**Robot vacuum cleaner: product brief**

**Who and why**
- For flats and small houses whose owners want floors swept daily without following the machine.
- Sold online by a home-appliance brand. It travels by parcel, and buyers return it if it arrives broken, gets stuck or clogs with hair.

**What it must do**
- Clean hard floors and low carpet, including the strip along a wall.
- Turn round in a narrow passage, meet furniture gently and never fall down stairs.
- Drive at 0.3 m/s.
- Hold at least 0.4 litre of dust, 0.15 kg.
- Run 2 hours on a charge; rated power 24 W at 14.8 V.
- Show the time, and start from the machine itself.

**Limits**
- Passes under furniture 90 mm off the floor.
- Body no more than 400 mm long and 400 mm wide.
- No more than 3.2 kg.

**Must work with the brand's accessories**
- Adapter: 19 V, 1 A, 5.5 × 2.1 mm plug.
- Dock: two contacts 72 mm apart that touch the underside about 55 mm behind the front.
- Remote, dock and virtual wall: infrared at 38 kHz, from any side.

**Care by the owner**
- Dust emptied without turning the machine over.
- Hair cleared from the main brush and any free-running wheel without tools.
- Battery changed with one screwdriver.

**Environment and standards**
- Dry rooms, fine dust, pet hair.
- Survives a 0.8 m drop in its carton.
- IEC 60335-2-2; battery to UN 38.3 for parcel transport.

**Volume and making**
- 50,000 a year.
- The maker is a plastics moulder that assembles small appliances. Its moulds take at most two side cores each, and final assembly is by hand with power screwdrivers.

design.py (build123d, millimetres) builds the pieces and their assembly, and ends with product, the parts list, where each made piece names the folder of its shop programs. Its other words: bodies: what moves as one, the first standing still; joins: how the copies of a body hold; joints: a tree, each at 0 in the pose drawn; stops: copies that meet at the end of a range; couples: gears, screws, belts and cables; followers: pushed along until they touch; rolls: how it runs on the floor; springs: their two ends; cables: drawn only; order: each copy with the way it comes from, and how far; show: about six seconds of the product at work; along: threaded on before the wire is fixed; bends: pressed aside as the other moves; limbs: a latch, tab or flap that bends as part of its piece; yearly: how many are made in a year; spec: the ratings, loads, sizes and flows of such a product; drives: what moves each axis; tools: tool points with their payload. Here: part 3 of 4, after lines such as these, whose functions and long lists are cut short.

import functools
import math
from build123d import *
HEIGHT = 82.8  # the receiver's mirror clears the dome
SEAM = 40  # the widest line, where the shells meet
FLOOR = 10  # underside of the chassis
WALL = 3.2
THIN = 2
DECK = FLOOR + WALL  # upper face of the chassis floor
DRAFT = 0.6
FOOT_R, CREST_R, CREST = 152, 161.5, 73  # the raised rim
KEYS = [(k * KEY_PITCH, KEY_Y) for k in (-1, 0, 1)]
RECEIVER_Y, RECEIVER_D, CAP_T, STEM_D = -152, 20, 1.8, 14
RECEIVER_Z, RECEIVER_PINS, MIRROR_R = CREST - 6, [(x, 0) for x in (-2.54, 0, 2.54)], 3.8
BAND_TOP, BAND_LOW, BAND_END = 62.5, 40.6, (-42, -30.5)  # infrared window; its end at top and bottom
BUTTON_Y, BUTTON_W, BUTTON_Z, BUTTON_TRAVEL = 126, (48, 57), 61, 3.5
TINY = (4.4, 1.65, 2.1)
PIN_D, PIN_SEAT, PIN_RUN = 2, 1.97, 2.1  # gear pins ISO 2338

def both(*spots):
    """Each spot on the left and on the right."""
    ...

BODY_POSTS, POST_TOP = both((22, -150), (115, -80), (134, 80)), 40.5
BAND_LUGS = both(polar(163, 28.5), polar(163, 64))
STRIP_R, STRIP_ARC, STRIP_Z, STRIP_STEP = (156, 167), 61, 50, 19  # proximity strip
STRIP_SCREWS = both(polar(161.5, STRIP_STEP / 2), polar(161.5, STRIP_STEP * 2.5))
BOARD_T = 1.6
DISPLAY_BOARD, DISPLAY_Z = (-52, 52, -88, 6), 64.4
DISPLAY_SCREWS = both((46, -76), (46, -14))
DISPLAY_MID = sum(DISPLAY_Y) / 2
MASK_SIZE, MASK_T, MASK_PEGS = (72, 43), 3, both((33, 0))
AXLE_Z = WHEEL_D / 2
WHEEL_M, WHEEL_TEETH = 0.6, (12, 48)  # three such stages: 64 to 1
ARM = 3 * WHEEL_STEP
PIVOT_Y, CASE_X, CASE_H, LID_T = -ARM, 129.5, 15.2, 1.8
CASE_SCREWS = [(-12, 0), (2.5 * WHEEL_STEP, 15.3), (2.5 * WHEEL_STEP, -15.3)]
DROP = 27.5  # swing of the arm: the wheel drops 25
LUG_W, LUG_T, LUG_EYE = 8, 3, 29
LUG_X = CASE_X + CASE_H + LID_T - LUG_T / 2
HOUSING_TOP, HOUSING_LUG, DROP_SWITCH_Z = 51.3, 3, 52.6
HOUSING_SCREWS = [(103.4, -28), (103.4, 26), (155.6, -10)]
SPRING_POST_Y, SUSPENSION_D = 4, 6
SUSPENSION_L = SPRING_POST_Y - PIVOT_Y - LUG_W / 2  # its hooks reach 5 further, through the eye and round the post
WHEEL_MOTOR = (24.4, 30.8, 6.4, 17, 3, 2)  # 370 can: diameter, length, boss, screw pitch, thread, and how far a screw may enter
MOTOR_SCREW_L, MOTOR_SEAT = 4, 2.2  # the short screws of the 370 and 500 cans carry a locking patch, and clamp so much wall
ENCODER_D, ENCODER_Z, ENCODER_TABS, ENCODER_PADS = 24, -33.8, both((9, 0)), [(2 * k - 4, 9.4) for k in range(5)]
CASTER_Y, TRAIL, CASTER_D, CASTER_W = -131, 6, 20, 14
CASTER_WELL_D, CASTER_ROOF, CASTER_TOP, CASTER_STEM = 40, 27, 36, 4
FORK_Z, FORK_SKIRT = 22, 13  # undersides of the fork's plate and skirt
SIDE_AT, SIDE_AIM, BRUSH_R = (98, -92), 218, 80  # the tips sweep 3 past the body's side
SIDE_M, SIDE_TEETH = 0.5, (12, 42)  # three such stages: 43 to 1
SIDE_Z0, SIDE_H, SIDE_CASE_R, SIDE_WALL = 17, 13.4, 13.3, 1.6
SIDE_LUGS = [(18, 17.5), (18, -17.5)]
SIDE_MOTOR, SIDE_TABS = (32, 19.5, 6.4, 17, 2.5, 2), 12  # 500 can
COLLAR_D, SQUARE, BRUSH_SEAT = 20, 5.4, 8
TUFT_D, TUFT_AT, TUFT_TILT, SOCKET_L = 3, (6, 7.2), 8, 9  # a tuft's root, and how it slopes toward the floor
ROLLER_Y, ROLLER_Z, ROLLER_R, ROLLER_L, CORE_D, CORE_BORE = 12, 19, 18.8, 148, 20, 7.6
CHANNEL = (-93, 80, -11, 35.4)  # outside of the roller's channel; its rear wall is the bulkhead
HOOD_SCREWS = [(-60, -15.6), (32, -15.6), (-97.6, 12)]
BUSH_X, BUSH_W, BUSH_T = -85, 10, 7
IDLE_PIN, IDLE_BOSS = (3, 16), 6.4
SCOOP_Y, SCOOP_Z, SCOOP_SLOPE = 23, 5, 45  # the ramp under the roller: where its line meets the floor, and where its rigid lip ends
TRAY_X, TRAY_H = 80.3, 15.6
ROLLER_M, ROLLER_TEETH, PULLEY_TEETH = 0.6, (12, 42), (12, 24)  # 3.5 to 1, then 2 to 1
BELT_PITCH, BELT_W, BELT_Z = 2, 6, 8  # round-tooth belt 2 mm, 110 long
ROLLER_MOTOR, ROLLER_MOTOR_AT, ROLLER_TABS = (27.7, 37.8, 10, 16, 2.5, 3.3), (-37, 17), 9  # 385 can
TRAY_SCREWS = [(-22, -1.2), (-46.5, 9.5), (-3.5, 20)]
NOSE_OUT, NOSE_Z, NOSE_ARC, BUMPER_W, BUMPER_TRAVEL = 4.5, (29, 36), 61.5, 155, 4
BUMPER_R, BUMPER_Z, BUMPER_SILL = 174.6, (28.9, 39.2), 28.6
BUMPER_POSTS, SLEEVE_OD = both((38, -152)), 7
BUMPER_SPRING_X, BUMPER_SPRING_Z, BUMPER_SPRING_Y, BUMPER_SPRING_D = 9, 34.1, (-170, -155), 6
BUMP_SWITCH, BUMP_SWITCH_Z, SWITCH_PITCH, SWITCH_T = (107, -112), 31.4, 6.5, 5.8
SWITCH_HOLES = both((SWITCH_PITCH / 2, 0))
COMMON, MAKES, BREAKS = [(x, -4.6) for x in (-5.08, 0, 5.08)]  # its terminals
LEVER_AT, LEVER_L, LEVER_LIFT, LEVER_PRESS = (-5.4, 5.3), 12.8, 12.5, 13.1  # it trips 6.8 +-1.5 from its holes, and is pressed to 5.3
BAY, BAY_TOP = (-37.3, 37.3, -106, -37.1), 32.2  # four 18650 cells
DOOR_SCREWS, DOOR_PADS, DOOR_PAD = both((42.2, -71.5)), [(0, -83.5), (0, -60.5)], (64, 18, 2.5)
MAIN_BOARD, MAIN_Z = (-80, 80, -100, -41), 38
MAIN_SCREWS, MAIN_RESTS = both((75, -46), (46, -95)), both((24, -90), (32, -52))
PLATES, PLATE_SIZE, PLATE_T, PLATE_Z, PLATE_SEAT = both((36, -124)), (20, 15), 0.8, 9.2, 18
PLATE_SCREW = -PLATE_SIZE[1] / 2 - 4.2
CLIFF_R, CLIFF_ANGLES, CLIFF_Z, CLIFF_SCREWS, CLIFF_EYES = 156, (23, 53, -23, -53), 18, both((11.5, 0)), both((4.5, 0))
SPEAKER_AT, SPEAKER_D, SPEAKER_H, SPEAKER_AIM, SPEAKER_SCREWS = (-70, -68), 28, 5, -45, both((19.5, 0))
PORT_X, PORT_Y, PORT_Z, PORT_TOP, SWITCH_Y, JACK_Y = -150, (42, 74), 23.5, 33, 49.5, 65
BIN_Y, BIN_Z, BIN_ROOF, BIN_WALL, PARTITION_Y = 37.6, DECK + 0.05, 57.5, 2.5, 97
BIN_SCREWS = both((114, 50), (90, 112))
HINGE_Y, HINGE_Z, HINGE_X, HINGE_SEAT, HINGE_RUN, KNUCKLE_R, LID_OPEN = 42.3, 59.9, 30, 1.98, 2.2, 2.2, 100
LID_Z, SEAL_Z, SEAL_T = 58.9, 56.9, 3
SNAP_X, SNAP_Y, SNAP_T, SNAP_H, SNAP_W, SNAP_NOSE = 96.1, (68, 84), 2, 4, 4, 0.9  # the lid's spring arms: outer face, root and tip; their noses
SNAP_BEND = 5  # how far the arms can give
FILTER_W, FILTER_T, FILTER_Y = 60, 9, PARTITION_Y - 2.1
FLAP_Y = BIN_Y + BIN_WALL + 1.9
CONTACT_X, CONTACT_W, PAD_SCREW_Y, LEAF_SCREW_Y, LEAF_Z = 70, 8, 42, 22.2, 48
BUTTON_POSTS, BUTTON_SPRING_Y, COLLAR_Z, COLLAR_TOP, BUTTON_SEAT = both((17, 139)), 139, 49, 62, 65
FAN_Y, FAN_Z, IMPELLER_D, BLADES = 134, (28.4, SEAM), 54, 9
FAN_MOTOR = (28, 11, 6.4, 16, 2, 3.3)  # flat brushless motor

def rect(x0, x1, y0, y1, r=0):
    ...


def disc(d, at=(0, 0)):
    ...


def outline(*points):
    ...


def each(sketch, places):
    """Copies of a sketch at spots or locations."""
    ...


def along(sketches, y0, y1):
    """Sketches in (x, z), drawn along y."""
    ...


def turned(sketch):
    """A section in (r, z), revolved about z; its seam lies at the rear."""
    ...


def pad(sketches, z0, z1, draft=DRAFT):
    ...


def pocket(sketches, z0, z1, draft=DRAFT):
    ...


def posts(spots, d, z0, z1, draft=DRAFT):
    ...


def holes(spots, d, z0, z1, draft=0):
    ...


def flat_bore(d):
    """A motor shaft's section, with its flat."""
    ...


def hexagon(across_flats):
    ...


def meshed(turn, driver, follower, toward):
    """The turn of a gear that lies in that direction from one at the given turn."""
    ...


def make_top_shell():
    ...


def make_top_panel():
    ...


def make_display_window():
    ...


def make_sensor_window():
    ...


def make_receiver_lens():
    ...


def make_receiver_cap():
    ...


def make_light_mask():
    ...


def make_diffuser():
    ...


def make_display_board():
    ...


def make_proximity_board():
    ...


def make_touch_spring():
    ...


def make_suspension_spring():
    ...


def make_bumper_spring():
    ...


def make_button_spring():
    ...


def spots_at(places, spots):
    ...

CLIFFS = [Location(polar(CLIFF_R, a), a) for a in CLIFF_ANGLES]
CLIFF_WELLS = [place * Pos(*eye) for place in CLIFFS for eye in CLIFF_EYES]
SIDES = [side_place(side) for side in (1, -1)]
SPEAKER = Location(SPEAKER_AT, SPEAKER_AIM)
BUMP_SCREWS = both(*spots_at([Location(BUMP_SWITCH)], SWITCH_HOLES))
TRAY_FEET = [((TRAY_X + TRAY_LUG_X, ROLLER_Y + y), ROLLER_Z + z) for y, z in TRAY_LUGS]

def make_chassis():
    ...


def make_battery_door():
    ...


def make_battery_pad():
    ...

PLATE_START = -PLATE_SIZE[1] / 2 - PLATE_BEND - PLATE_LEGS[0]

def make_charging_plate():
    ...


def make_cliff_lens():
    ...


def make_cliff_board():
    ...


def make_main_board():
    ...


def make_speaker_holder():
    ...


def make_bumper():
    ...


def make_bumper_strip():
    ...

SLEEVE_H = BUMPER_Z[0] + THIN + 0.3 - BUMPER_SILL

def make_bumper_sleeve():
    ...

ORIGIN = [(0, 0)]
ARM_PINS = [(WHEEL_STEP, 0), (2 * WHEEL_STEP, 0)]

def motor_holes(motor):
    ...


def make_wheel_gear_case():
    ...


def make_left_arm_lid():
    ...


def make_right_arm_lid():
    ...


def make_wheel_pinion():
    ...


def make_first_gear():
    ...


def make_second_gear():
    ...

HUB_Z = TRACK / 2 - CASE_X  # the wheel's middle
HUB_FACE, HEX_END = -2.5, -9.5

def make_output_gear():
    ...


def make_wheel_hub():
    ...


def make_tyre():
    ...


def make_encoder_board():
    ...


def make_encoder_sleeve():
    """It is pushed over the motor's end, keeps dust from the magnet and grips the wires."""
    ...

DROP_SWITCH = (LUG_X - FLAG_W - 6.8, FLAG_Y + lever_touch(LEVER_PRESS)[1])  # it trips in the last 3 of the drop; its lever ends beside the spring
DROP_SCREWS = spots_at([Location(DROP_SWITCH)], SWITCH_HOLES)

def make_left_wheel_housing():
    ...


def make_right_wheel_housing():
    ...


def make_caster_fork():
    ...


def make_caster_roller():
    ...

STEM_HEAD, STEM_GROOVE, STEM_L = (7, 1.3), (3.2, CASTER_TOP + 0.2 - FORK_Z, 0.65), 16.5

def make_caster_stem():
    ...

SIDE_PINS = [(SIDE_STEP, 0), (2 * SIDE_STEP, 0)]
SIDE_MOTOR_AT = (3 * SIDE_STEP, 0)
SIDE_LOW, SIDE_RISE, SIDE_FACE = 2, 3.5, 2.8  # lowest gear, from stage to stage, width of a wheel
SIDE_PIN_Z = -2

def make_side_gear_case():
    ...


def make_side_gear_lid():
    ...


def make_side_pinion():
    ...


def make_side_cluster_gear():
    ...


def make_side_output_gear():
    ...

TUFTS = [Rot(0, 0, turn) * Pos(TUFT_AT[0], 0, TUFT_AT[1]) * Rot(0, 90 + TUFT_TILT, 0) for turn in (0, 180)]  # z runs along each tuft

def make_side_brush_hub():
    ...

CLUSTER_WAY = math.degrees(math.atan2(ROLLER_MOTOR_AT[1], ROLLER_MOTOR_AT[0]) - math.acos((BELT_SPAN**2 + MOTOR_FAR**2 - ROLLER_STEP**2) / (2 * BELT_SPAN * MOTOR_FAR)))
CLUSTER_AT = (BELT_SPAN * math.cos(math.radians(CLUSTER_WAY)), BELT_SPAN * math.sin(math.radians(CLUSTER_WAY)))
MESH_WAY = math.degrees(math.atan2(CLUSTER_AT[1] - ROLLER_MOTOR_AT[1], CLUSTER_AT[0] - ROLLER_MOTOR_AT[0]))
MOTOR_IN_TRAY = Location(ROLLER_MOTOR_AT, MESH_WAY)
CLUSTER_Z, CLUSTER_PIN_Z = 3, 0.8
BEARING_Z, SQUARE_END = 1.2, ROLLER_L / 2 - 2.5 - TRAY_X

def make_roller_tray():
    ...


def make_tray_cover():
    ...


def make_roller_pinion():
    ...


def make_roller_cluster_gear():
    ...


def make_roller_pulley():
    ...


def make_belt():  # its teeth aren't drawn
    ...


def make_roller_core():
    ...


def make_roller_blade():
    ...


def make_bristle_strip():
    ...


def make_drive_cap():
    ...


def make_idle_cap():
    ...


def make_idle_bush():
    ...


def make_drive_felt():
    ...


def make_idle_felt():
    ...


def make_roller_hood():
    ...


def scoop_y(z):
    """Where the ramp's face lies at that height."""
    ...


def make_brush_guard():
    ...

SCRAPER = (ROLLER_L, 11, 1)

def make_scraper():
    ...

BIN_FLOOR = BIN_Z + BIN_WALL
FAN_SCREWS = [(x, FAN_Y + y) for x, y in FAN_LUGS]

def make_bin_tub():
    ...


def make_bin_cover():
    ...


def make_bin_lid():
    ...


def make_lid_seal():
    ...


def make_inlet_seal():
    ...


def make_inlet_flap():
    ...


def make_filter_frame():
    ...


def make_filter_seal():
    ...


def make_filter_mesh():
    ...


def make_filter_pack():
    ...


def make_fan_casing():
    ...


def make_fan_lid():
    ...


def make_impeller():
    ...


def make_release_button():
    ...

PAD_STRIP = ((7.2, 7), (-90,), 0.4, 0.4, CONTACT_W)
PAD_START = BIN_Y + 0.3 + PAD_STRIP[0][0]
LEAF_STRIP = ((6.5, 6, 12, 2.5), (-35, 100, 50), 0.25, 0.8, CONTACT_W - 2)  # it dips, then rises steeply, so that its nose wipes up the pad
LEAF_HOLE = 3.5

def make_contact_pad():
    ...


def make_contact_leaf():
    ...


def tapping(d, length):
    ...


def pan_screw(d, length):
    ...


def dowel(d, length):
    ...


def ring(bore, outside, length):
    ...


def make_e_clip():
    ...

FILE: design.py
def motor_can(motor, shaft, tabs):
    """A motor's fixed part: its face on z = 0, the can below."""
    d, length, boss, _, thread, deep = motor
    with BuildPart() as can:
        posts(ORIGIN, d, 0, 2 - length, 0)
        fillet(can.edges().sort_by(Axis.Z)[-1], 0.8)
        posts(ORIGIN, d - 1, 0, -length, 0)
        posts(ORIGIN, boss, -length - 1, 1.6, 0)
        holes(ORIGIN, shaft + 0.04, -length - 1, 1.6)
        holes(motor_holes(motor), thread, 0, -deep - 0.5)
        if tabs:
            pad(each(rect(-0.2, 0.2, -1.05, 1.05), both((tabs, 0))), -length, -length - 3.6, 0)
    return can.part


def motor_shaft(d, front, rear):
    """A motor's shaft, with a flat at its front end; the knurl beside the flat isn't drawn"""
    with BuildPart() as shaft:
        posts(ORIGIN, d, -rear, THIN, 0)
        pad(flat_bore(d), THIN, front, 0)
    return shaft.part


def make_switch_case():
    with BuildPart() as case:
        pad(rect(-6.4, 6.4, -1.5, 5, 0.4), 0, SWITCH_T, 0)
        holes(SWITCH_HOLES, TINY[2], 0, SWITCH_T)
        holes([LEVER_AT], 1.3, 1.2, SWITCH_T - 1.2)
        pocket(rect(-2.75, -0.25, 2.2, 5), 2.05, 3.75, 0)  # the plunger's guide
        pad([rect(x - 0.25, x + 0.25, -5, -1.5) for x, _ in (COMMON, MAKES, BREAKS)], 2.3, 3.5, 0)
    return case.part


def make_switch_lever():
    """Round its hinge, lying along x."""
    with BuildPart() as lever:
        pad([disc(1.2), rect(0, LEVER_L, -0.15, 0.15)], 1.3, SWITCH_T - 1.3, 0)
        add(along(disc(1.6, (3.9, SWITCH_T / 2)), -2, 0))  # the plunger
    return lever.part


def make_power_switch():
    with BuildPart() as housing:
        pad(rect(-7.5, 7.5, -5.25, 5.25, 1), 0, 1.5, 0)
        pad(rect(-6.6, 6.6, -4.1, 4.1), 0, -10.5, 0)
        add(along([outline((side * 6.55, -2.05), (side * 7.3, -2.4), (side * 6.55, -6.8)) for side in (1, -1)], -1.9, 1.9))  # snap wedges
        pocket(rect(-5.6, 5.6, -3.4, 3.4), -4, 1.5, 0)
        add(along(disc(1.3, (0, 0.75)), -3.85, 3.85), mode=Mode.SUBTRACT)
        pad([rect(x - 0.4, x + 0.4, -1.4, 1.4) for x in (0, 5)], -10.5, -16.5, 0)
    return housing.part


def make_power_rocker():
    with BuildPart() as rocker:
        add(along(disc(10.9).face() & outline((0, 1.05), (5.5, 2.1), (5.5, -2), (-5.5, -2), (-5.5, 2.1)).face(), -3.25, 3.25))
        add(along(disc(1.2), -3.8, 3.8))
    return rocker.part


def make_jack():
    with BuildPart() as jack:
        add(turned(outline((0, -9), (3.25, -9), (3.25, -8), (4, -8), (4, 0), (5, 0), (5, 2), (2.85, 2), (2.85, -7), (1, -7), (1, 0.5), (0, 0.5))))
        pad([rect(x - 0.2, x + 0.2, -1.2, 1.2) for x in (-2.4, 2.4)], -9, -13, 0)
    return jack.part


def make_jack_nut():
    with BuildPart() as nut:
        pad(hexagon(13).cut(disc(8)), 0, 4, 0)
    return nut.part


def make_speaker():
    """Its rim on z = 0, the magnet above."""
    r = SPEAKER_D / 2
    with BuildPart() as speaker:
        add(turned(outline((0, 0.8), (5, 1.6), (r - 2, 0.7), (r - 2, 0), (r, 0), (r, 1.4), (11, 3.2), (6.75, 3.2), (6.75, SPEAKER_H), (0, SPEAKER_H))))
    return speaker.part


CELL_D, CELL_L = 18.5, 66


def make_battery():
    """Four cells in a sleeve, with the protection board across their ends."""
    with BuildPart() as pack:
        add(along([disc(CELL_D, ((k - 1.5) * CELL_D * 0.995, 0)) for k in range(4)], 0, CELL_L))
        add(along(rect(-1.5 * CELL_D, 1.5 * CELL_D, -7.5, 7.5), 0, CELL_L + 2))
    return pack.part


def make_receiver():
    with BuildPart() as receiver:
        posts(ORIGIN, 11.2, 0, 1, 0)
        pad(rect(-2.5, 2.5, -3.5, 3.5), 1, 3.2, 0)
        posts(ORIGIN, 4, 3.2, 4.4, 35)
        posts(RECEIVER_PINS, 0.6, 0, -2, 0)
    return receiver.part


def make_bristle_tuft():
    """A straight bundle, drawn as the floor bends it: free, its tips would lie 4 lower."""
    socket, r = Plane(TUFTS[0]), 0.55
    with BuildPart() as tuft:
        add(Solid.make_cylinder(TUFT_D / 2, SOCKET_L + 4, socket.offset(0.1)))
        for spread in (-4, -2, 0, 2, 4):
            foot, heading = socket.from_local_coords((0, spread / 5, SOCKET_L + 2.5)), socket.z_dir + Vector(0, spread / BRUSH_R, 0)
            path = Edge.make_tangent_arc(foot, heading, (BRUSH_R, spread, r))
            add(Solid.sweep(Face(Wire.make_circle(r, Plane(foot, z_dir=heading))), path))
    return tuft.part


@functools.cache
def socket(ways, pitch):
    """A board socket JST PH (2 mm) or XH (2.5 mm), with its keyed plug in it."""
    long, deep, (high, mated) = (ways + 1) * pitch / 2, 1.15 * pitch, SOCKET_H[pitch]
    with BuildPart() as pair:
        pad(rect(-long, long, -deep, deep), 0, high, 0)
        pad(rect(0.5 - long, long - 0.5, 0.5 - deep, deep - 0.5), high, mated, 0)
        pad(rect(-0.6, 0.6, -deep, 0), high, mated, 0)  # the plug's key
    return pair.part


# ---- Where things stand

def at(x, y, z, *turn):
    return Location((x, y, z), turn or (0, 0, 0))

def down(spots, z, frame=Location()):
    """Screws driven down at these spots, their heads on z."""
    return [frame * at(x, y, z) for x, y in spots]


def up(spots, z, frame=Location()):
    return [frame * at(x, y, z, 180, 0, 0) for x, y in spots]


def on_x(x, y, z, side=1):
    """A frame whose z points to that side and whose x points to the rear."""
    return Location(Plane((x, y, z), x_dir=(0, 1, 0), z_dir=(side, 0, 0)))


def on_y(x, y, z):
    """A frame whose z points to the front and whose y points up."""
    return at(x, y, z, 90, 0, 0)


def switches(x, y, z):
    """A left and a right microswitch that lie on z, their levers toward the front."""
    return [at(x, y, z + SWITCH_T, 180, 0, 0), at(-x, y, z, 0, 0, 180)]


def train(teeth, start=0):
    """The turns of a pinion and of the three gears that follow it in a row."""
    turns = [start]
    for _ in range(3):
        turns.append(meshed(turns[-1], *teeth, 0))
    return turns


HANDS = (("left", 1), ("right", -1))
ARMS = [on_x(side * CASE_X, PIVOT_Y, AXLE_Z, side) for _, side in HANDS]
WHEEL_TURNS, SIDE_TURNS = train(WHEEL_TEETH), train(SIDE_TEETH, 90)
WHEELS = [arm * at(ARM, 0, 0, 0, 0, WHEEL_TURNS[3]) for arm in ARMS]
GEARBOXES = [place * Pos(0, 0, SIDE_Z0) for place in SIDES]
SIDE_TOP = SIDE_H + LID_T
SIDE_MOTORS = [box * at(*SIDE_MOTOR_AT, SIDE_TOP, 180, 0, 0) for box in GEARBOXES]
SIDE_TOOTH = 360 / SIDE_TEETH[1]
BRUSHES = [place * Rot(0, 0, SIDE_TURNS[3] % SIDE_TOOTH + teeth * SIDE_TOOTH) for place, teeth in zip(SIDES, (0, -1))]
TRAY = on_x(TRAY_X, ROLLER_Y, ROLLER_Z)
ROLLER = on_x(0, ROLLER_Y, ROLLER_Z)
FAN = Pos(0, FAN_Y, 0)
DROP_SWITCHES = switches(*DROP_SWITCH, DROP_SWITCH_Z)
BUMP_SWITCHES = switches(-BUMP_SWITCH[0], BUMP_SWITCH[1], BUMP_SWITCH_Z)[::-1]  # their levers point inward
PORT_FACE = PORT_X - (PORT_Z - FLOOR) * math.tan(math.radians(DRAFT))
PORT = at(PORT_FACE, 0, PORT_Z, 0, -90 - DRAFT, 0)  # z points out of the wall, x up
BATTERY_Y, BATTERY_Z = BAY[2] + 0.45, BAY_TOP - CELL_D / 2
PLUG_Y, PLUG_Z = BATTERY_Y + CELL_L + 2 + 1.15 * 2.5, BATTERY_Z - 6
ENCODERS = [arm * at(0, 0, ENCODER_Z + BOARD_T, 180, 0, 0) * Rot(0, 0, 90 + 90 * side) for arm, (_, side) in zip(ARMS, HANDS)]
LEAF_START = LEAF_SCREW_Y - LEAF_HOLE
MAIN_TOP, SOCKET_H = MAIN_Z + BOARD_T, {2: (6, 8), 2.5: (7, 9.8)}  # a socket's height by its pitch: bare, and with its plug
EDGE_X, FRONT_ROW, REAR_ROW = MAIN_BOARD[1] - 4.5, MAIN_BOARD[2] + 4.5, MAIN_BOARD[3] - 4.5

# The main board's sockets: ways, pitch, x, y, turn
SOCKETS = {
    "battery": (5, 2.5, 0, REAR_ROW - 4, 0),
    "switch": (2, 2, -46, REAR_ROW, 0),
    "jack": (2, 2, -37, REAR_ROW, 0),
    "roller": (2, 2.5, 56, REAR_ROW, 0),
    "fan": (2, 2.5, -18, REAR_ROW, 0),
    "plates": (2, 2.5, -20, FRONT_ROW, 0),
    "speaker": (2, 2, -62, REAR_ROW, 0),
    "display": (6, 2, 24, REAR_ROW, 0),
    "proximity": (10, 2, 14, FRONT_ROW, 0),
    "receiver": (3, 2, -7, FRONT_ROW, 0),
}
for hand, side in HANDS:
    SOCKETS |= {
        f"{hand} wheel": (5, 2, side * EDGE_X, -58.5, 90),
        f"{hand} drop": (2, 2, side * EDGE_X, -70, 90),
        f"{hand} bump": (2, 2, side * EDGE_X, -79, 90),
        f"{hand} outer cliff": (4, 2, side * EDGE_X, -89, 90),
        f"{hand} brush": (2, 2, side * 60, FRONT_ROW, 0),
        f"{hand} inner cliff": (4, 2, side * 35, FRONT_ROW, 0),
    }


def socket_piece(ways, pitch):
    return f"{'Signal' if pitch == 2 else 'Power'} plug {ways} way"


def sockets(ways, pitch):
    return [at(x, y, MAIN_TOP, 0, 0, turn) * socket(ways, pitch) for *kind, x, y, turn in SOCKETS.values() if kind == [ways, pitch]]


def copies_of(piece, places):
    return [place * piece for place in places]


if __name__ == "__main__":
    small, big, long_small, long_big = tapping(2.2, 6.5), tapping(2.9, 9.5), tapping(2.2, 9.5), tapping(2.9, 13)
    switch_case, switch_lever = make_switch_case(), make_switch_lever()
    assembly = Compound(children=[
        Location() * make_chassis(),  # Chassis-1
        Location() * make_top_shell(),  # Top shell-1
        Location() * make_top_panel(),  # Top panel-1
        Location() * make_display_window(),  # Display window-1
        Location() * make_sensor_window(),  # Sensor window-1
        Pos(0, RECEIVER_Y, CREST) * make_receiver_lens(),  # Receiver lens-1
        Pos(0, RECEIVER_Y, HEIGHT - CAP_T) * make_receiver_cap(),  # Receiver cap-1
        Pos(0, RECEIVER_Y, RECEIVER_Z) * make_receiver(),  # Infrared receiver-1
        Pos(0, 0, DISPLAY_Z) * make_display_board(),  # Display board-1
        Pos(0, DISPLAY_MID, DISPLAY_Z + BOARD_T) * make_light_mask(),  # Light mask-1
        Pos(0, DISPLAY_MID, DISPLAY_Z + BOARD_T + MASK_T) * make_diffuser(),  # Diffuser-1
        *copies_of(make_touch_spring(), down(KEYS, DISPLAY_Z + BOARD_T)),  # Touch spring
        *copies_of(tapping(2.2, 6), up(DISPLAY_SCREWS, DISPLAY_Z)),  # Display screw
        Pos(0, 0, STRIP_Z) * make_proximity_board(),  # Proximity board-1
        *copies_of(small, up(STRIP_SCREWS, STRIP_Z)),  # Strip screw
        *copies_of(small, up(BAND_LUGS, BAND_TOP - 0.2 - THIN)),  # Window screw
        *copies_of(big, up(BODY_POSTS, POST_TOP - WALL)),  # Body screw

        Pos(0, 0, MAIN_Z) * make_main_board(),  # Main board-1
        *copies_of(big, down(MAIN_SCREWS, MAIN_TOP)),  # Board screw
        *sockets(2, 2),  # Signal plug 2 way
        *sockets(3, 2),  # Signal plug 3 way
        *sockets(4, 2),  # Signal plug 4 way
        *sockets(5, 2),  # Signal plug 5 way
        *sockets(6, 2),  # Signal plug 6 way
        *sockets(10, 2),  # Signal plug 10 way
        *sockets(2, 2.5),  # Power plug 2 way
        *sockets(5, 2.5),  # Power plug 5 way
        Pos(0, BATTERY_Y, BATTERY_Z) * make_battery(),  # Battery-1
        Pos(0, PLUG_Y, PLUG_Z) * socket(*SOCKETS["battery"][:2]),  # Battery plug-1
        Pos(0, 0, FLOOR) * make_battery_door(),  # Battery door-1
        *copies_of(make_battery_pad(), down(DOOR_PADS, FLOOR + THIN)),  # Battery pad
        *copies_of(small, up(DOOR_SCREWS, FLOOR)),  # Door screw
        *copies_of(make_charging_plate(), down(PLATES, PLATE_SEAT, Pos(0, PLATE_START))),  # Charging plate
        *copies_of(small, down(PLATES, PLATE_SEAT + PLATE_T, Pos(0, PLATE_SCREW))),  # Plate screw
        *copies_of(make_cliff_lens(), [place * Pos(0, 0, FLOOR) for place in CLIFF_WELLS]),  # Cliff lens
        *copies_of(make_cliff_board(), [place * Pos(0, 0, CLIFF_Z) for place in CLIFFS]),  # Cliff board
        *copies_of(small, down(spots_at(CLIFFS, CLIFF_SCREWS), CLIFF_Z + BOARD_T)),  # Cliff screw
        Pos(*SPEAKER_AT, DECK) * make_speaker(),  # Speaker-1
        SPEAKER * Pos(0, 0, DECK + SPEAKER_H) * make_speaker_holder(),  # Speaker holder-1
        *copies_of(small, down(SPEAKER_SCREWS, DECK + SPEAKER_H + THIN, SPEAKER)),  # Speaker screw
        PORT * Pos(0, SWITCH_Y) * make_power_switch(),  # Power switch-1
        PORT * at(0, SWITCH_Y, 0.75, 0, 11, 0) * make_power_rocker(),  # Power rocker-1
        PORT * Pos(0, JACK_Y) * make_jack(),  # Charging jack-1
        PORT * at(0, JACK_Y, -THIN - 4) * make_jack_nut(),  # Jack nut-1

        Location() * make_bumper(),  # Bumper-1
        Location() * make_bumper_strip(),  # Bumper strip-1
        *copies_of(make_bumper_sleeve(), down(BUMPER_POSTS, BUMPER_SILL)),  # Bumper sleeve
        *copies_of(long_big, down(BUMPER_POSTS, BUMPER_SILL + SLEEVE_H + 1.5)),  # Bumper screw
        *copies_of(make_bumper_spring(), [on_y(side * BUMPER_SPRING_X, BUMPER_SPRING_Y[1], BUMPER_SPRING_Z) for _, side in HANDS]),  # Bumper spring
        *copies_of(switch_case, BUMP_SWITCHES),  # Bump switch
        *copies_of(switch_lever, [place * Location(LEVER_AT, LEVER_LIFT) for place in BUMP_SWITCHES]),  # Bump lever
        *copies_of(tapping(2, 10), down(BUMP_SCREWS, BUMP_SWITCH_Z + SWITCH_T)),  # Bump screw

        *copies_of(make_wheel_gear_case(), ARMS),  # Wheel gear case
        ARMS[0] * make_left_arm_lid(),  # Left arm lid-1
        ARMS[1] * make_right_arm_lid(),  # Right arm lid-1
        *copies_of(small, [p for arm in ARMS for p in down(CASE_SCREWS, CASE_H + LID_T, arm)]),  # Arm screw
        *copies_of(motor_can(WHEEL_MOTOR, 2, ENCODER_TABS[0][0]), ARMS),  # Wheel motor
        *copies_of(motor_shaft(2, 6.4, 38.2), ARMS),  # Wheel motor shaft
        *copies_of(pan_screw(3, MOTOR_SCREW_L), [p for arm in ARMS for p in down(motor_holes(WHEEL_MOTOR), MOTOR_SEAT, arm)]),  # Wheel motor screw
        *copies_of(make_encoder_board(), ENCODERS),  # Encoder board
        *copies_of(ring(1.97, 12, 2.5), [arm * Pos(0, 0, ENCODER_Z - 4.4) for arm in ARMS]),  # Encoder magnet
        *copies_of(make_encoder_sleeve(), ENCODERS),  # Encoder sleeve
        *copies_of(make_wheel_pinion(), [arm * Pos(0, 0, 2.4) for arm in ARMS]),  # Wheel pinion
        *copies_of(dowel(PIN_D, 16), [p for arm in ARMS for p in down(ARM_PINS, 0.4, arm)]),  # Wheel gear pin
        *copies_of(make_first_gear(), [arm * Location(ARM_PINS[0], WHEEL_TURNS[1]) for arm in ARMS]),  # First gear
        *copies_of(make_second_gear(), [arm * Location(ARM_PINS[1], WHEEL_TURNS[2]) for arm in ARMS]),  # Second gear
        *copies_of(make_output_gear(), WHEELS),  # Output gear
        *copies_of(ring(8, 12, 8), [arm * Pos(ARM, 0, -2.2) for arm in ARMS]),  # Wheel bush
        *copies_of(make_wheel_hub(), [wheel * Pos(0, 0, HUB_Z) for wheel in WHEELS]),  # Wheel hub
        *copies_of(make_tyre(), [wheel * Pos(0, 0, HUB_Z) for wheel in WHEELS]),  # Tyre
        *copies_of(big, [p for wheel in WHEELS for p in up(ORIGIN, HEX_END - THIN, wheel)]),  # Wheel screw
        Location() * make_left_wheel_housing(),  # Left wheel housing-1
        Location() * make_right_wheel_housing(),  # Right wheel housing-1
        *copies_of(big, down(both(*HOUSING_SCREWS), AXLE_Z + HOUSING_LUG)),  # Housing screw
        *copies_of(make_suspension_spring(), [on_y(side * LUG_X, SPRING_POST_Y, AXLE_Z + LUG_EYE) for _, side in HANDS]),  # Suspension spring
        *copies_of(switch_case, DROP_SWITCHES),  # Drop switch
        *copies_of(switch_lever, [place * Location(LEVER_AT, LEVER_LIFT) for place in DROP_SWITCHES]),  # Drop lever
        *copies_of(tapping(2, 10), down(both(*DROP_SCREWS), DROP_SWITCH_Z + SWITCH_T)),  # Drop screw

        Pos(0, CASTER_Y) * make_caster_fork(),  # Caster fork-1
        on_x(0, CASTER_Y + TRAIL, CASTER_D / 2) * make_caster_roller(),  # Caster roller-1
        on_x(-10, CASTER_Y + TRAIL, CASTER_D / 2) * dowel(3, 20),  # Caster axle-1
        Pos(0, CASTER_Y, FORK_Z) * make_caster_stem(),  # Caster stem-1
        at(0, CASTER_Y, FORK_Z + STEM_GROOVE[1], 0, 0, -90) * make_e_clip(),  # Caster clip-1

        *copies_of(make_side_gear_case(), GEARBOXES),  # Side gear case
        *copies_of(make_side_gear_lid(), GEARBOXES),  # Side gear lid
        *copies_of(long_big, [p for box in GEARBOXES for p in down(SIDE_LUGS, SIDE_TOP, box)]),  # Gearbox screw
        *copies_of(motor_can(SIDE_MOTOR, 2, SIDE_TABS), SIDE_MOTORS),  # Side motor
        *copies_of(motor_shaft(2, 6.6, 20), SIDE_MOTORS),  # Side motor shaft
        *copies_of(pan_screw(2.5, MOTOR_SCREW_L), [p for motor in SIDE_MOTORS for p in down(motor_holes(SIDE_MOTOR), MOTOR_SEAT, motor)]),  # Side motor screw
        *copies_of(make_side_pinion(), [motor * Pos(0, 0, 2.6) for motor in SIDE_MOTORS]),  # Side pinion
        *copies_of(dowel(PIN_D, 16), [p for box in GEARBOXES for p in down(SIDE_PINS, SIDE_PIN_Z, box)]),  # Side gear pin
        *copies_of(make_side_cluster_gear(), [box * at(*SIDE_PINS[1 - k], SIDE_LOW + (1 - k) * SIDE_RISE, 0, 0, SIDE_TURNS[k + 1]) for box in GEARBOXES for k in (0, 1)]),  # Side cluster gear
        *copies_of(make_side_output_gear(), [brush * Pos(0, 0, SIDE_Z0) for brush in BRUSHES]),  # Side output gear
        *copies_of(make_side_brush_hub(), BRUSHES),  # Side brush hub
        *copies_of(make_bristle_tuft(), [brush * Rot(0, 0, turn) for brush in BRUSHES for turn in (0, 180)]),  # Bristle tuft
        *copies_of(small, [p for brush in BRUSHES for p in up(ORIGIN, BRUSH_SEAT - THIN, brush)]),  # Brush screw

        TRAY * make_roller_tray(),  # Roller tray-1
        TRAY * make_tray_cover(),  # Tray cover-1
        *copies_of(small, down(TRAY_SCREWS, TRAY_H + LID_T, TRAY)),  # Cover screw
        *copies_of(small, [Pos(*spot, top + THIN) for spot, top in TRAY_FEET]),  # Tray screw
        TRAY * MOTOR_IN_TRAY * motor_can(ROLLER_MOTOR, 2.3, ROLLER_TABS),  # Roller motor-1
        TRAY * MOTOR_IN_TRAY * motor_shaft(2.3, 8, 38),  # Roller motor shaft-1
        *copies_of(pan_screw(2.5, 5), down(motor_holes(ROLLER_MOTOR), THIN, TRAY * MOTOR_IN_TRAY)),  # Roller motor screw
        TRAY * MOTOR_IN_TRAY * Pos(0, 0, 2.6) * make_roller_pinion(),  # Roller pinion-1
        TRAY * Pos(*CLUSTER_AT, CLUSTER_PIN_Z) * dowel(PIN_D, 16),  # Roller gear pin-1
        TRAY * Location(CLUSTER_AT, meshed(MESH_WAY, *ROLLER_TEETH, MESH_WAY)) * make_roller_cluster_gear(),  # Roller cluster gear-1
        TRAY * at(0, 0, BELT_Z, 0, 0, CLUSTER_WAY) * make_belt(),  # Belt-1
        TRAY * make_roller_pulley(),  # Roller pulley-1
        TRAY * Pos(0, 0, BEARING_Z) * ring(10.7, 16, 5),  # Bearing outer ring-1
        TRAY * Pos(0, 0, BEARING_Z) * ring(8, 10.6, 5),  # Bearing inner ring-1
        ROLLER * make_roller_core(),  # Roller core-1
        *copies_of(make_roller_blade(), [ROLLER * Rot(0, 0, turn) for turn in (0, 180)]),  # Roller blade
        *copies_of(make_bristle_strip(), [ROLLER * Rot(0, 0, turn) for turn in (90, 270)]),  # Bristle strip
        ROLLER * Pos(0, 0, ROLLER_L / 2) * make_drive_cap(),  # Drive cap-1
        ROLLER * at(0, 0, -ROLLER_L / 2, 180, 0, 0) * make_idle_cap(),  # Idle cap-1
        ROLLER * Pos(0, 0, BUSH_X + 0.2) * dowel(*IDLE_PIN),  # Idle pin-1
        ROLLER * Pos(0, 0, BUSH_X) * make_idle_bush(),  # Idle bush-1
        ROLLER * Pos(0, 0, CHANNEL[1] - THIN - 1.2) * make_drive_felt(),  # Drive felt-1
        ROLLER * Pos(0, 0, BUSH_X + BUSH_T + 0.2) * make_idle_felt(),  # Idle felt-1
        Location() * make_roller_hood(),  # Roller hood-1
        *copies_of(small, down(HOOD_SCREWS, ROLLER_Z + THIN)),  # Hood screw
        Location() * make_brush_guard(),  # Brush guard-1
        at(0, scoop_y(0.1), 0.1, SCOOP_SLOPE, 0, 0) * Pos(0, SCRAPER[1] / 2) * make_scraper(),  # Scraper-1
        *copies_of(make_contact_leaf(), down(both((CONTACT_X, LEAF_START)), LEAF_Z)),  # Contact leaf
        *copies_of(small, down(both((CONTACT_X, LEAF_SCREW_Y)), LEAF_Z + LEAF_STRIP[2])),  # Leaf screw

        Location() * make_bin_tub(),  # Bin tub-1
        Location() * make_bin_cover(),  # Bin cover-1
        *copies_of(big, down(BIN_SCREWS, SEAM + THIN)),  # Bin screw
        Location() * make_bin_lid(),  # Bin lid-1
        *copies_of(dowel(PIN_D, 14), [on_x(side * HINGE_X - 7, HINGE_Y, HINGE_Z) for _, side in HANDS]),  # Hinge pin
        Pos(0, 0, SEAL_Z) * make_lid_seal(),  # Lid seal-1
        on_y(0, BIN_Y + 0.25, 0) * make_inlet_seal(),  # Inlet seal-1
        on_y(0, FLAP_Y, SEAM) * make_inlet_flap(),  # Inlet flap-1
        on_y(0, FILTER_Y, BIN_FLOOR) * make_filter_frame(),  # Filter frame-1
        on_y(0, FILTER_Y + SEAL_T - 0.15, BIN_FLOOR) * make_filter_seal(),  # Filter seal-1
        on_y(0, FILTER_Y - FILTER_T + 1.7, BIN_FLOOR) * make_filter_mesh(),  # Filter mesh-1
        on_y(0, FILTER_Y, BIN_FLOOR) * make_filter_pack(),  # Filter pack-1
        FAN * make_fan_casing(),  # Fan casing-1
        FAN * Pos(0, 0, FAN_Z[1]) * make_fan_lid(),  # Fan lid-1
        *copies_of(long_small, down(FAN_SCREWS, FAN_Z[1] + 1.6)),  # Fan screw
        FAN * Pos(0, 0, FAN_Z[0]) * motor_can(FAN_MOTOR, 2, 0),  # Fan motor-1
        FAN * Pos(0, 0, FAN_Z[0]) * motor_shaft(2, 9.6, 11.5),  # Fan motor shaft-1
        *copies_of(pan_screw(2, 4), down(motor_holes(FAN_MOTOR), FAN_Z[0] + 1.6, FAN)),  # Fan motor screw
        FAN * Pos(0, 0, FAN_Z[0] + 3.7) * make_impeller(),  # Impeller-1
        *copies_of(make_contact_pad(), [at(side * CONTACT_X, PAD_START, BIN_ROOF, 0, 0, 180) for _, side in HANDS]),  # Contact pad
        *copies_of(small, down(both((CONTACT_X, PAD_SCREW_Y)), BIN_ROOF + PAD_STRIP[2])),  # Pad screw
        Location() * make_release_button(),  # Release button-1
        Pos(0, BUTTON_SPRING_Y, COLLAR_Z + THIN) * make_button_spring(),  # Button spring-1
        *copies_of(ring(3.2, 7, 0.5), down(BUTTON_POSTS, COLLAR_Z - 0.5)),  # Button washer
        *copies_of(big, up(BUTTON_POSTS, COLLAR_Z - 0.5)),  # Button screw
    ])


# ---- The product

def made(name, material, finish, **more):
    return {name: {"folder": name.lower().replace(" ", "_"), "material": material, "finish": finish, **more}}


def bought(name, what, material=None, finish=None, grams=None, **more):
    known = {"material": material, "finish": finish, "grams": grams}
    return {name: {"bought": what, **{k: v for k, v in known.items() if v}, **more}}


def bought_motor(name, what, motor, grams, shaft):
    thread, deep = motor[4:]
    tapped = [{"male": False, "d": thread, "pitch": {3: 0.5, 2.5: 0.45, 2: 0.4}[thread], "from": [x, y, 0], "to": [x, y, -deep]} for x, y in motor_holes(motor)]
    return bought(name, what, "steel", "zinc steel", grams, threads=tapped) | bought(f"{name} shaft", what, "steel", "steel", shaft)


def named(piece, count, first=1):
    return [f"{piece}-{k}" for k in range(first, first + count)]


def share(piece, count, n):
    """The copies of a piece that belong to unit n, when each unit has so many."""
    return named(piece, count, (n - 1) * count + 1)


def point(place, x=0, y=0, z=0):
    return [round(v, 3) for v in (place * Pos(x, y, z)).position]


def way(place, x=0, y=0, z=1):
    return [round(v, 4) for v in (place * Pos(x, y, z)).position - place.position]


X, Y, UP, DOWN = [1, 0, 0], [0, 1, 0], [0, 0, 1], [0, 0, -1]
BLACK, SALMON, WHITE, GREY = "#262724 plastic", "#f0a184 paint", "white plastic", "grey plastic"
POM, SMOKED = "acetal (POM)", "#1c1d1b plastic"
MICROSWITCH = "snap-action limit switch with hinged lever, 12.8 x 6.5 x 5.8, 30 V 1 A"
ROCKER = "snap-in on-off rocker switch for a 13.5 x 8.5 hole, 30 V 3 A"

pieces = (
    made("Chassis", "PC-ABS V0", BLACK) | made("Top shell", "PC-ABS", SALMON) | made("Top panel", "acrylic", "#dcdee0 paint")
    | made("Display window", "PC", SMOKED) | made("Sensor window", "PC", SMOKED) | made("Receiver lens", "PC", "#3b3350 plastic")
    | made("Receiver cap", "ABS", "chrome") | made("Light mask", "ABS", WHITE) | made("Diffuser", "PET", WHITE)
    | made("Battery door", "PC-ABS V0", BLACK) | made("Charging plate", "brass C260", "nickel") | made("Cliff lens", "PC", SMOKED)
    | made("Speaker holder", "ABS", BLACK) | made("Bumper", "ABS", BLACK) | made("Bumper strip", "TPU", "#1f5257 plastic")
    | made("Bumper sleeve", POM, WHITE) | made("Wheel gear case", "ABS", BLACK) | made("Left arm lid", "PBT-GF30", BLACK)
    | made("Right arm lid", "PBT-GF30", BLACK) | made("Wheel pinion", POM, WHITE) | made("First gear", "PA6", WHITE)
    | made("Second gear", POM, WHITE) | made("Output gear", "PA6", WHITE) | made("Wheel hub", "ABS", GREY)
    | made("Tyre", "TPE", "black rubber") | made("Left wheel housing", "ABS", BLACK) | made("Right wheel housing", "ABS", BLACK)
    | made("Caster fork", POM, BLACK) | made("Caster roller", "PA6", WHITE) | made("Caster stem", "cold-heading steel C10C", "zinc steel")
    | made("Side gear case", POM, BLACK) | made("Side gear lid", POM, BLACK) | made("Side pinion", "PA6", WHITE)
    | made("Side cluster gear", POM, WHITE) | made("Side output gear", "PA6", WHITE) | made("Side brush hub", "ABS", BLACK)
    | made("Roller tray", "ABS", BLACK) | made("Tray cover", "PA6", BLACK) | made("Roller pinion", POM, WHITE)
    | made("Roller cluster gear", "PA6", WHITE) | made("Roller pulley", POM, WHITE) | made("Roller core", "ABS", GREY)
    | made("Roller blade", "TPE", "orange rubber") | made("Drive cap", "ABS", GREY) | made("Idle cap", "ABS", GREY)
    | made("Idle bush", POM, WHITE) | made("Drive felt", "felt", "grey felt") | made("Idle felt", "felt", "grey felt")
    | made("Roller hood", "ABS", BLACK) | made("Brush guard", "ABS", GREY) | made("Scraper", "rubber", "black rubber")
    | made("Contact leaf", "phosphor bronze", "nickel", flexible=True) | made("Contact pad", "brass C260", "nickel")
    | made("Bin tub", "PC-ABS", BLACK) | made("Bin cover", "PC-ABS", BLACK) | made("Bin lid", "PC", "clear")
    | made("Lid seal", "foam", "black foam") | made("Inlet seal", "foam", "black foam") | made("Inlet flap", "TPE", "black rubber")
    | made("Filter frame", "ABS", WHITE) | made("Fan casing", "ABS", BLACK) | made("Fan lid", "ABS", BLACK)
    | made("Impeller", POM, GREY) | made("Release button", "ABS", BLACK) | made("Encoder sleeve", "TPE", "black rubber")
    | made("Filter seal", "foam", "black foam") | made("Battery pad", "foam", "black foam")
)
for name in ("Main board", "Display board", "Proximity board", "Cliff board", "Encoder board"):
    pieces |= made(name, "FR4", "green")
for name in ("Touch spring", "Suspension spring", "Bumper spring", "Button spring"):
    pieces |= made(name, "spring steel", "steel")
for what, names in {
    "TAPPING 2.2x6": ("Display",),
    "TAPPING 2.2x6.5": ("Strip", "Window", "Door", "Plate", "Cliff", "Speaker", "Arm", "Brush", "Cover", "Tray", "Hood", "Leaf", "Pad"),
    "TAPPING 2.2x9.5": ("Fan",),
    "TAPPING 2x10": ("Bump", "Drop"),
    "TAPPING 2.9x9.5": ("Body", "Board", "Wheel", "Housing", "Bin", "Button"),
    "TAPPING 2.9x13": ("Bumper", "Gearbox"),
    f"ISO7045 M3x{MOTOR_SCREW_L}": ("Wheel motor",),
    f"ISO7045 M2.5x{MOTOR_SCREW_L}": ("Side motor",),
    "ISO7045 M2.5x5": ("Roller motor",),
    "ISO7045 M2x4": ("Fan motor",),
}.items():
    for name in names:
        pieces |= bought(f"{name} screw", what)
for ways, pitch, *_ in SOCKETS.values():
    pieces |= bought(socket_piece(ways, pitch), f"JST {'PH 2 mm 2 A' if pitch == 2 else 'XH 2.5 mm 3 A'} socket with its plug, {ways} ways", "PA66", WHITE, 0.2 * ways)
for name in ("Bump", "Drop"):
    pieces |= bought(f"{name} switch", MICROSWITCH, "pbt", "black plastic", 0.5) | bought(f"{name} lever", MICROSWITCH, "stainless steel 301", "stainless steel", 0.1)
pieces |= (
    bought_motor("Wheel motor", "small brushed DC motor 370 with knurled shaft and rear shaft, 12 V, 7000 rpm, 2.5 W", WHEEL_MOTOR, 52, 1.1)
    | bought_motor("Side motor", "small brushed DC motor 500 with knurled shaft, 14 V, 6500 rpm, 0.7 W", SIDE_MOTOR, 45, 0.6)
    | bought_motor("Roller motor", "small brushed DC motor 385 with knurled shaft, 12 V, 9500 rpm, 6 W", ROLLER_MOTOR, 75, 1.4)
    | bought_motor("Fan motor", "flat brushless DC motor 28 x 11 with built-in driver and knurled shaft, 14.8 V, 13000 rpm, 9 W", FAN_MOTOR, 30, 0.5)
    | bought("Battery", "lithium-ion battery pack 14.8 V 3500 mAh, four 18650 cells, 6 A peak, with protection board and thermistor", "steel", "blue plastic", 205)
    | bought("Battery plug", "JST XH 2.5 mm 3 A socket with its plug, 5 ways", "PA66", WHITE, 1)
    | bought("Speaker", "voice speaker with film cone, 28 across, 8 ohm 0.5 W", "zinc steel", "zinc steel", 5.5)
    | bought("Power switch", ROCKER, "pa66", "black plastic", 1.4) | bought("Power rocker", ROCKER, "pa66", "black plastic", 0.5)
    | bought("Charging jack", "JACK 5.5x2.1") | bought("Jack nut", "ISO4035 M8x1")
    | bought("Infrared receiver", "infrared receiver module 38 kHz, 3.3 V, on its round carrier", "epoxy", "black plastic", 0.6)
    | bought("Encoder magnet", "plastic-bonded ferrite encoder magnet 12 x 2 x 2.5, 8 poles", "ferrite", "dark grey", 1)
    | bought("Wheel bush", "sintered bronze bush 8 x 12 x 8", "sintered bronze SINT-A50, oil-soaked", "bronze", 3.3)
    | bought("Wheel gear pin", "ISO2338 2x16") | bought("Roller gear pin", "ISO2338 2x16") | bought("Side gear pin", "ISO2338 2x16")
    | bought("Hinge pin", "grooved pin ISO 8745 2 x 14", "stainless steel 303", "stainless steel", 0.3)
    | bought("Caster axle", "grooved pin ISO 8745 3 x 20", "stainless steel 303", "stainless steel", 1.1)
    | bought("Idle pin", "grooved pin ISO 8745 3 x 16", "stainless steel 303", "stainless steel", 0.9) | bought("Caster clip", "DIN6799 3.2")
    | bought("Button washer", "ISO7089 M3") | bought("Bearing outer ring", "BEARING 688") | bought("Bearing inner ring", "BEARING 688")
    | bought("Belt", "timing belt round-tooth 2 mm, 6 wide, endless, 110 long, 55 teeth", "rubber", "black rubber", 0.8, flexible=True)
    | bought("Bristle tuft", "nylon bristle bundle 3 x 74", "nylon bristles", "black plastic", 0.4)
    | bought("Bristle strip", "nylon strip brush 148 x 14, T-root", "nylon bristles", "black plastic", 3.5)
    | bought("Filter mesh", "nylon filter mesh 116 x 39", "nylon mesh", "light grey", 0.4)
    | bought("Filter pack", "pleated HEPA filter paper 116 x 39 x 7", "filter paper", "white", 4)
)


def hinge(name, on, where, axis, **more):
    return {"name": name, "type": "hinge", "on": on, "moves": name, "at": where, "axis": axis, **more}


def slide(name, on, where, axis, travel, **more):
    return {"name": name, "type": "slide", "on": on, "moves": name, "at": where, "axis": axis, "range": [0, travel], **more}


def geared(follows, drive, teeth, *between):
    return {"follows": follows, "drive": drive, "ratio": -teeth[1] / teeth[0], "between": list(between)}


def put(names, origin=None, travel=30, **more):
    return {"put": names if isinstance(names, list) else [names], **({"from": origin, "travel": travel} if origin else {}), **more}


def group(name, *steps):
    return {"group": name, "steps": list(steps)}


def back(direction):
    return [-v for v in direction]


FAN_AT, ROLLER_AT = [0, FAN_Y, FAN_Z[0]], [0, ROLLER_Y, ROLLER_Z]
BIN_OUT = 150
BIN_PIECES = [f"{name}-1" for name in ("Bin tub", "Bin cover", "Lid seal", "Inlet seal", "Filter frame", "Filter seal", "Filter mesh", "Filter pack", "Fan casing", "Fan lid", "Fan motor", "Button spring")]
bodies = {
    "chassis": ["Chassis-1"],
    "bumper": ["Bumper-1", "Bumper strip-1"],
    "caster": ["Caster fork-1", "Caster axle-1", "Caster stem-1", "Caster clip-1"],
    "caster roller": ["Caster roller-1"],
    "roller": ["Roller pulley-1", "Bearing inner ring-1", "Roller core-1", "Drive cap-1", "Idle cap-1", "Idle pin-1", "Drive felt-1", "Idle felt-1", *named("Roller blade", 2), *named("Bristle strip", 2)],
    "roller cluster": ["Roller cluster gear-1"],
    "roller motor": ["Roller motor shaft-1", "Roller pinion-1"],
    "power rocker": ["Power rocker-1"],
    "bin": [*BIN_PIECES, *named("Bin screw", 4), *named("Hinge pin", 2), *named("Fan screw", 3), *named("Fan motor screw", 2), *named("Contact pad", 2), *named("Pad screw", 2)],
    "fan": ["Fan motor shaft-1", "Impeller-1"],
    "button": ["Release button-1", *named("Button washer", 2), *named("Button screw", 2)],
    "bin lid": ["Bin lid-1"],
    "flap": ["Inlet flap-1"],
}
CATCHES_BENT = {f"{hand} catch": SNAP_BEND for hand, _ in HANDS}  # a pull on the lid's tab bends them in

joints = [
    slide("bumper", "chassis", [0, BUMPER_POSTS[0][1], BUMPER_Z[0] + 1], Y, BUMPER_TRAVEL),  # it also yaws half a degree, so that one switch trips first
    hinge("caster", "chassis", [0, CASTER_Y, CASTER_ROOF + 4], UP),
    hinge("caster roller", "caster", [0, CASTER_Y + TRAIL, CASTER_D / 2], X),
    hinge("roller", "chassis", ROLLER_AT, X),
    hinge("roller cluster", "chassis", point(TRAY, *CLUSTER_AT, BELT_Z), X),
    hinge("roller motor", "chassis", point(TRAY * MOTOR_IN_TRAY), X),
    hinge("power rocker", "chassis", point(PORT, 0, SWITCH_Y, 0.75), back(Y), range=[0, 22], holds_by=["Power rocker-1", "Power switch-1"]),
    slide("bin", "chassis", [0, PARTITION_Y, BIN_FLOOR], Y, BIN_OUT, comes_out=True, after={"button": BUTTON_TRAVEL}),
    hinge("fan", "bin", FAN_AT, UP),
    slide("button", "bin", [0, BUTTON_SPRING_Y, BIN_ROOF], DOWN, BUTTON_TRAVEL),
    hinge("bin lid", "bin", [0, HINGE_Y, HINGE_Z], X, range=[0, LID_OPEN], holds_by=["Bin lid-1", "Bin cover-1"], after={"button": BUTTON_TRAVEL, "bin": BIN_OUT, **CATCHES_BENT}),
    hinge("flap", "bin", [0, FLAP_Y, SEAM], X, range=[0, 75], holds_by="load"),
]
stops = [
    {"joint": "bumper", "at": 0, "between": ["Bumper-1", "Bumper sleeve-1"]},
    {"joint": "bumper", "at": BUMPER_TRAVEL, "between": ["Bumper-1", "Bumper sleeve-1"]},
    {"joint": "button", "at": 0, "between": ["Button washer-1", "Bin cover-1"]},
    {"joint": "button", "at": BUTTON_TRAVEL, "between": ["Release button-1", "Bin cover-1"]},
    {"joint": "bin lid", "at": 0, "between": ["Bin lid-1", "Bin cover-1"]},
    {"joint": "bin lid", "at": LID_OPEN, "between": ["Bin lid-1", "Bin cover-1"]},
]
couples = [
    {"follows": "roller cluster", "drive": "roller", "between": ["Roller cluster gear-1", "Roller pulley-1"], "belt": "Belt-1"},
    geared("roller motor", "roller cluster", ROLLER_TEETH, "Roller pinion-1", "Roller cluster gear-1"),
]
drives = [
    {"joint": "roller", "by": ["Roller motor-1", "Roller motor shaft-1"], "rated": 0.045, "peak": 0.14, "speed": 6900},  # the peak is what its bridge's 2 A give
    {"joint": "fan", "by": ["Fan motor-1", "Fan motor shaft-1"], "rated": 0.005, "peak": 0.015, "speed": 78000},
]
springs = [{"copy": "Button spring-1", "from": ["bin", [0, BUTTON_SPRING_Y, COLLAR_Z + THIN]], "to": ["button", [0, BUTTON_SPRING_Y, BUTTON_SEAT]]}]
followers, limbs, units = [], [], []
joins = [
    ["Top panel-1", "Top shell-1", "glue"], ["Display window-1", "Top shell-1", "glue"], ["Receiver lens-1", "Top shell-1", "glue"],
    ["Receiver cap-1", "Receiver lens-1", "glue"], ["Infrared receiver-1", "Receiver lens-1", "glue"],
    ["Light mask-1", "Display board-1", "glue"], ["Diffuser-1", "Light mask-1", "glue"],
    *[[spring, "Display board-1", "solder"] for spring in named("Touch spring", 3)],
    *[[lens, "Chassis-1", "glue"] for lens in named("Cliff lens", 8)],
    ["Power switch-1", "Chassis-1", "snap"], ["Bumper strip-1", "Bumper-1", "snap"], ["Brush guard-1", "Chassis-1", "snap"], ["Scraper-1", "Brush guard-1", "glue"],
    ["Caster stem-1", "Caster fork-1", "press"], ["Caster axle-1", "Caster fork-1", "snap"], ["Caster clip-1", "Caster stem-1", "snap"],
    ["Roller pinion-1", "Roller motor shaft-1", "press"], ["Roller gear pin-1", "Roller tray-1", "press"],
    ["Bearing outer ring-1", "Roller tray-1", "press"], ["Bearing inner ring-1", "Roller pulley-1", "press"],
    ["Drive cap-1", "Roller core-1", "glue"], ["Idle cap-1", "Roller core-1", "glue"], ["Idle pin-1", "Idle cap-1", "press"],
    ["Impeller-1", "Fan motor shaft-1", "press"], ["Lid seal-1", "Bin cover-1", "glue"], ["Inlet seal-1", "Bin tub-1", "glue"],
    ["Filter mesh-1", "Filter frame-1", "glue"], ["Filter pack-1", "Filter frame-1", "glue"], ["Filter seal-1", "Filter frame-1", "glue"],  # one cartridge, changed whole
    ["Battery plug-1", "Battery-1", "solder"],  # on the protection board, which lies between it and the cells
    *[[cushion, "Battery door-1", "glue"] for cushion in named("Battery pad", 2)],
    *[[pin, "Bin cover-1", "press"] for pin in named("Hinge pin", 2)],
]
KINDS = [tuple(s[:2]) for s in SOCKETS.values()]
PLUGS = [copy for kind in dict.fromkeys(KINDS) for copy in named(socket_piece(*kind), KINDS.count(kind))]
joins += [[plug, "Main board-1", "solder"] for plug in PLUGS]

for n, (hand, side) in enumerate(HANDS, 1):
    arm, box, out = ARMS[n - 1], GEARBOXES[n - 1], [side, 0, 0]
    lid, housing = f"{hand.title()} arm lid-1", f"{hand.title()} wheel housing-1"
    upper, lower = share("Side cluster gear", 2, n)
    bodies |= {
        f"{hand} arm": [f"Wheel gear case-{n}", lid, f"Wheel motor-{n}", f"Encoder board-{n}", f"Encoder sleeve-{n}", f"Wheel bush-{n}", *share("Arm screw", 3, n), *share("Wheel motor screw", 2, n), *share("Wheel gear pin", 2, n)],
        f"{hand} wheel": [f"Output gear-{n}", f"Wheel hub-{n}", f"Tyre-{n}", f"Wheel screw-{n}"],
        f"{hand} second gear": [f"Second gear-{n}"],
        f"{hand} first gear": [f"First gear-{n}"],
        f"{hand} wheel motor": [f"Wheel motor shaft-{n}", f"Wheel pinion-{n}", f"Encoder magnet-{n}"],
        f"{hand} brush": [f"Side output gear-{n}", f"Side brush hub-{n}", f"Brush screw-{n}", *share("Bristle tuft", 2, n)],
        f"{hand} lower cluster": [lower],
        f"{hand} upper cluster": [upper],
        f"{hand} brush motor": [f"Side motor shaft-{n}", f"Side pinion-{n}"],
        f"{hand} drop lever": [f"Drop lever-{n}"],
        f"{hand} bump lever": [f"Bump lever-{n}"],
    }
    inward, drop, bump = [0, 0, -side], DROP_SWITCHES[n - 1], BUMP_SWITCHES[n - 1]
    joints += [
        hinge(f"{hand} arm", "chassis", point(arm), back(X), range=[0, DROP], lifted=True),
        hinge(f"{hand} wheel", f"{hand} arm", point(arm, ARM), X),
        hinge(f"{hand} second gear", f"{hand} arm", point(arm, *ARM_PINS[1], 8), X),
        hinge(f"{hand} first gear", f"{hand} arm", point(arm, *ARM_PINS[0], 8), X),
        hinge(f"{hand} wheel motor", f"{hand} arm", point(arm), X),
        hinge(f"{hand} brush", "chassis", point(box), inward),
        hinge(f"{hand} lower cluster", "chassis", point(box, *SIDE_PINS[0], 5), inward),
        hinge(f"{hand} upper cluster", "chassis", point(box, *SIDE_PINS[1], 9), inward),
        hinge(f"{hand} brush motor", "chassis", point(SIDE_MOTORS[n - 1]), inward),
        hinge(f"{hand} drop lever", "chassis", point(drop, *LEVER_AT, SWITCH_T / 2), way(drop, z=-1), range=[0, LEVER_PRESS + 0.2]),
        hinge(f"{hand} bump lever", "chassis", point(bump, *LEVER_AT, SWITCH_T / 2), way(bump, z=-1), range=[0, LEVER_PRESS + 0.2]),
    ]
    stops += [{"joint": f"{hand} arm", "at": 0, "between": [lid, housing]}, {"joint": f"{hand} arm", "at": DROP, "between": [lid, housing]}]
    couples += [
        geared(f"{hand} second gear", f"{hand} wheel", WHEEL_TEETH, f"Second gear-{n}", f"Output gear-{n}"),
        geared(f"{hand} first gear", f"{hand} second gear", WHEEL_TEETH, f"First gear-{n}", f"Second gear-{n}"),
        geared(f"{hand} wheel motor", f"{hand} first gear", WHEEL_TEETH, f"Wheel pinion-{n}", f"First gear-{n}"),
        geared(f"{hand} lower cluster", f"{hand} brush", SIDE_TEETH, lower, f"Side output gear-{n}"),
        geared(f"{hand} upper cluster", f"{hand} lower cluster", SIDE_TEETH, upper, lower),
        geared(f"{hand} brush motor", f"{hand} upper cluster", SIDE_TEETH, f"Side pinion-{n}", upper),
    ]
    drives += [
        {"joint": f"{hand} wheel", "by": [f"Wheel motor-{n}", f"Wheel motor shaft-{n}"], "rated": 0.15, "peak": 0.39, "speed": 573},  # the bridge limits the peak, and so guards the gears
        {"joint": f"{hand} brush", "by": [f"Side motor-{n}", f"Side motor shaft-{n}"], "rated": 0.035, "peak": 0.2, "speed": 750},
    ]
    followers += [
        {"joint": f"{hand} drop lever", "between": [f"Drop lever-{n}", lid], "toward": -1},
        {"joint": f"{hand} bump lever", "between": [f"Bump lever-{n}", "Bumper-1"], "toward": -1},
    ]
    inner, outer = side * (SNAP_X - SNAP_T - 0.5), side * (SNAP_X + SNAP_NOSE + 0.5)
    limbs += [{
        "name": f"{hand} catch", "of": "Bin lid-1", "box": [[min(inner, outer), SNAP_Y[0], BIN_ROOF], [max(inner, outer), SNAP_Y[1] + 1, HINGE_Z + SNAP_H]],
        "at": [side * (SNAP_X - SNAP_T / 2), SNAP_Y[0], HINGE_Z], "axis": [0, 0, side], "range": [0, SNAP_BEND],
    }]
    eye, seat = AXLE_Z + LUG_EYE, side * BUMPER_SPRING_X
    springs += [
        {"copy": f"Suspension spring-{n}", "from": ["chassis", [side * LUG_X, SPRING_POST_Y, eye]], "to": [f"{hand} arm", [side * LUG_X, SPRING_POST_Y - SUSPENSION_L, eye]]},
        {"copy": f"Bumper spring-{n}", "from": ["chassis", [seat, BUMPER_SPRING_Y[1], BUMPER_SPRING_Z]], "to": ["bumper", [seat, BUMPER_SPRING_Y[0], BUMPER_SPRING_Z]]},
    ]
    joins += [
        [f"Wheel pinion-{n}", f"Wheel motor shaft-{n}", "press"], [f"Encoder magnet-{n}", f"Wheel motor shaft-{n}", "press"],
        [f"Encoder board-{n}", f"Wheel motor-{n}", "solder"], [f"Wheel bush-{n}", f"Wheel gear case-{n}", "press"],
        [f"Tyre-{n}", f"Wheel hub-{n}", "overmould"], [f"Side pinion-{n}", f"Side motor shaft-{n}", "press"],
        [f"Encoder sleeve-{n}", f"Wheel motor-{n}", "press"],
        *[[pin, f"Wheel gear case-{n}", "press"] for pin in share("Wheel gear pin", 2, n)],
        *[[pin, f"Side gear case-{n}", "press"] for pin in share("Side gear pin", 2, n)],
        *[[tuft, f"Side brush hub-{n}", "glue"] for tuft in share("Bristle tuft", 2, n)],
    ]
    units += [
        group(
            f"{hand} wheel motor", put([f"Wheel motor-{n}", f"Wheel motor shaft-{n}"]), put(f"Encoder board-{n}", back(out), 10),
            put(f"Encoder magnet-{n}", back(out), 10), put(f"Encoder sleeve-{n}", back(out), 20),
        ),
        group(f"{hand} wheel", put(f"Wheel hub-{n}"), put(f"Tyre-{n}", in_place="poured")),
        group(
            f"{hand} arm", put(f"Wheel gear case-{n}"), put(f"Wheel bush-{n}", out), put(share("Wheel gear pin", 2, n), out),
            put(f"@{hand} wheel motor", back(out), 40), put(share("Wheel motor screw", 2, n), out), put(f"Wheel pinion-{n}", out),
            put(f"First gear-{n}", out), put(f"Output gear-{n}", out), put(f"Second gear-{n}", out), put(lid, out),
            put(share("Arm screw", 3, n), out), put(f"@{hand} wheel", back(out), 40), put(f"Wheel screw-{n}", back(out)),
        ),
        group(
            f"{hand} gearbox lid", put(f"Side gear lid-{n}"), put([f"Side motor-{n}", f"Side motor shaft-{n}"], UP),
            put(share("Side motor screw", 2, n), DOWN), put(f"Side pinion-{n}", DOWN),
        ),
        group(
            f"{hand} gearbox", put(f"Side gear case-{n}"), put(share("Side gear pin", 2, n), UP), put(f"Side output gear-{n}", UP),
            put(lower, UP), put(upper, UP), put(f"@{hand} gearbox lid", UP),
        ),
        group(f"{hand} brush", put(f"Side brush hub-{n}"), *[put(tuft, way(BRUSHES[n - 1] * place), 15) for tuft, place in zip(share("Bristle tuft", 2, n), TUFTS)]),
    ]

order = [
    *units,
    group("caster roller", put("Caster roller-1"), put("Caster axle-1", X)),
    group("caster", put("Caster fork-1"), put("Caster stem-1", DOWN, 40), put("@caster roller", DOWN)),
    group(
        "tray", put("Roller tray-1"), put(["Bearing outer ring-1", "Bearing inner ring-1"], X), put("Roller gear pin-1", X),
        put(["Roller motor-1", "Roller motor shaft-1"], back(X)), put(named("Roller motor screw", 2), X), put("Roller pinion-1", X),
        put("Roller cluster gear-1", X), put("Roller pulley-1", X), put("Belt-1", X), put("Tray cover-1", X), put(named("Cover screw", 3), X),
        put("Drive felt-1", back(X), 15),
    ),
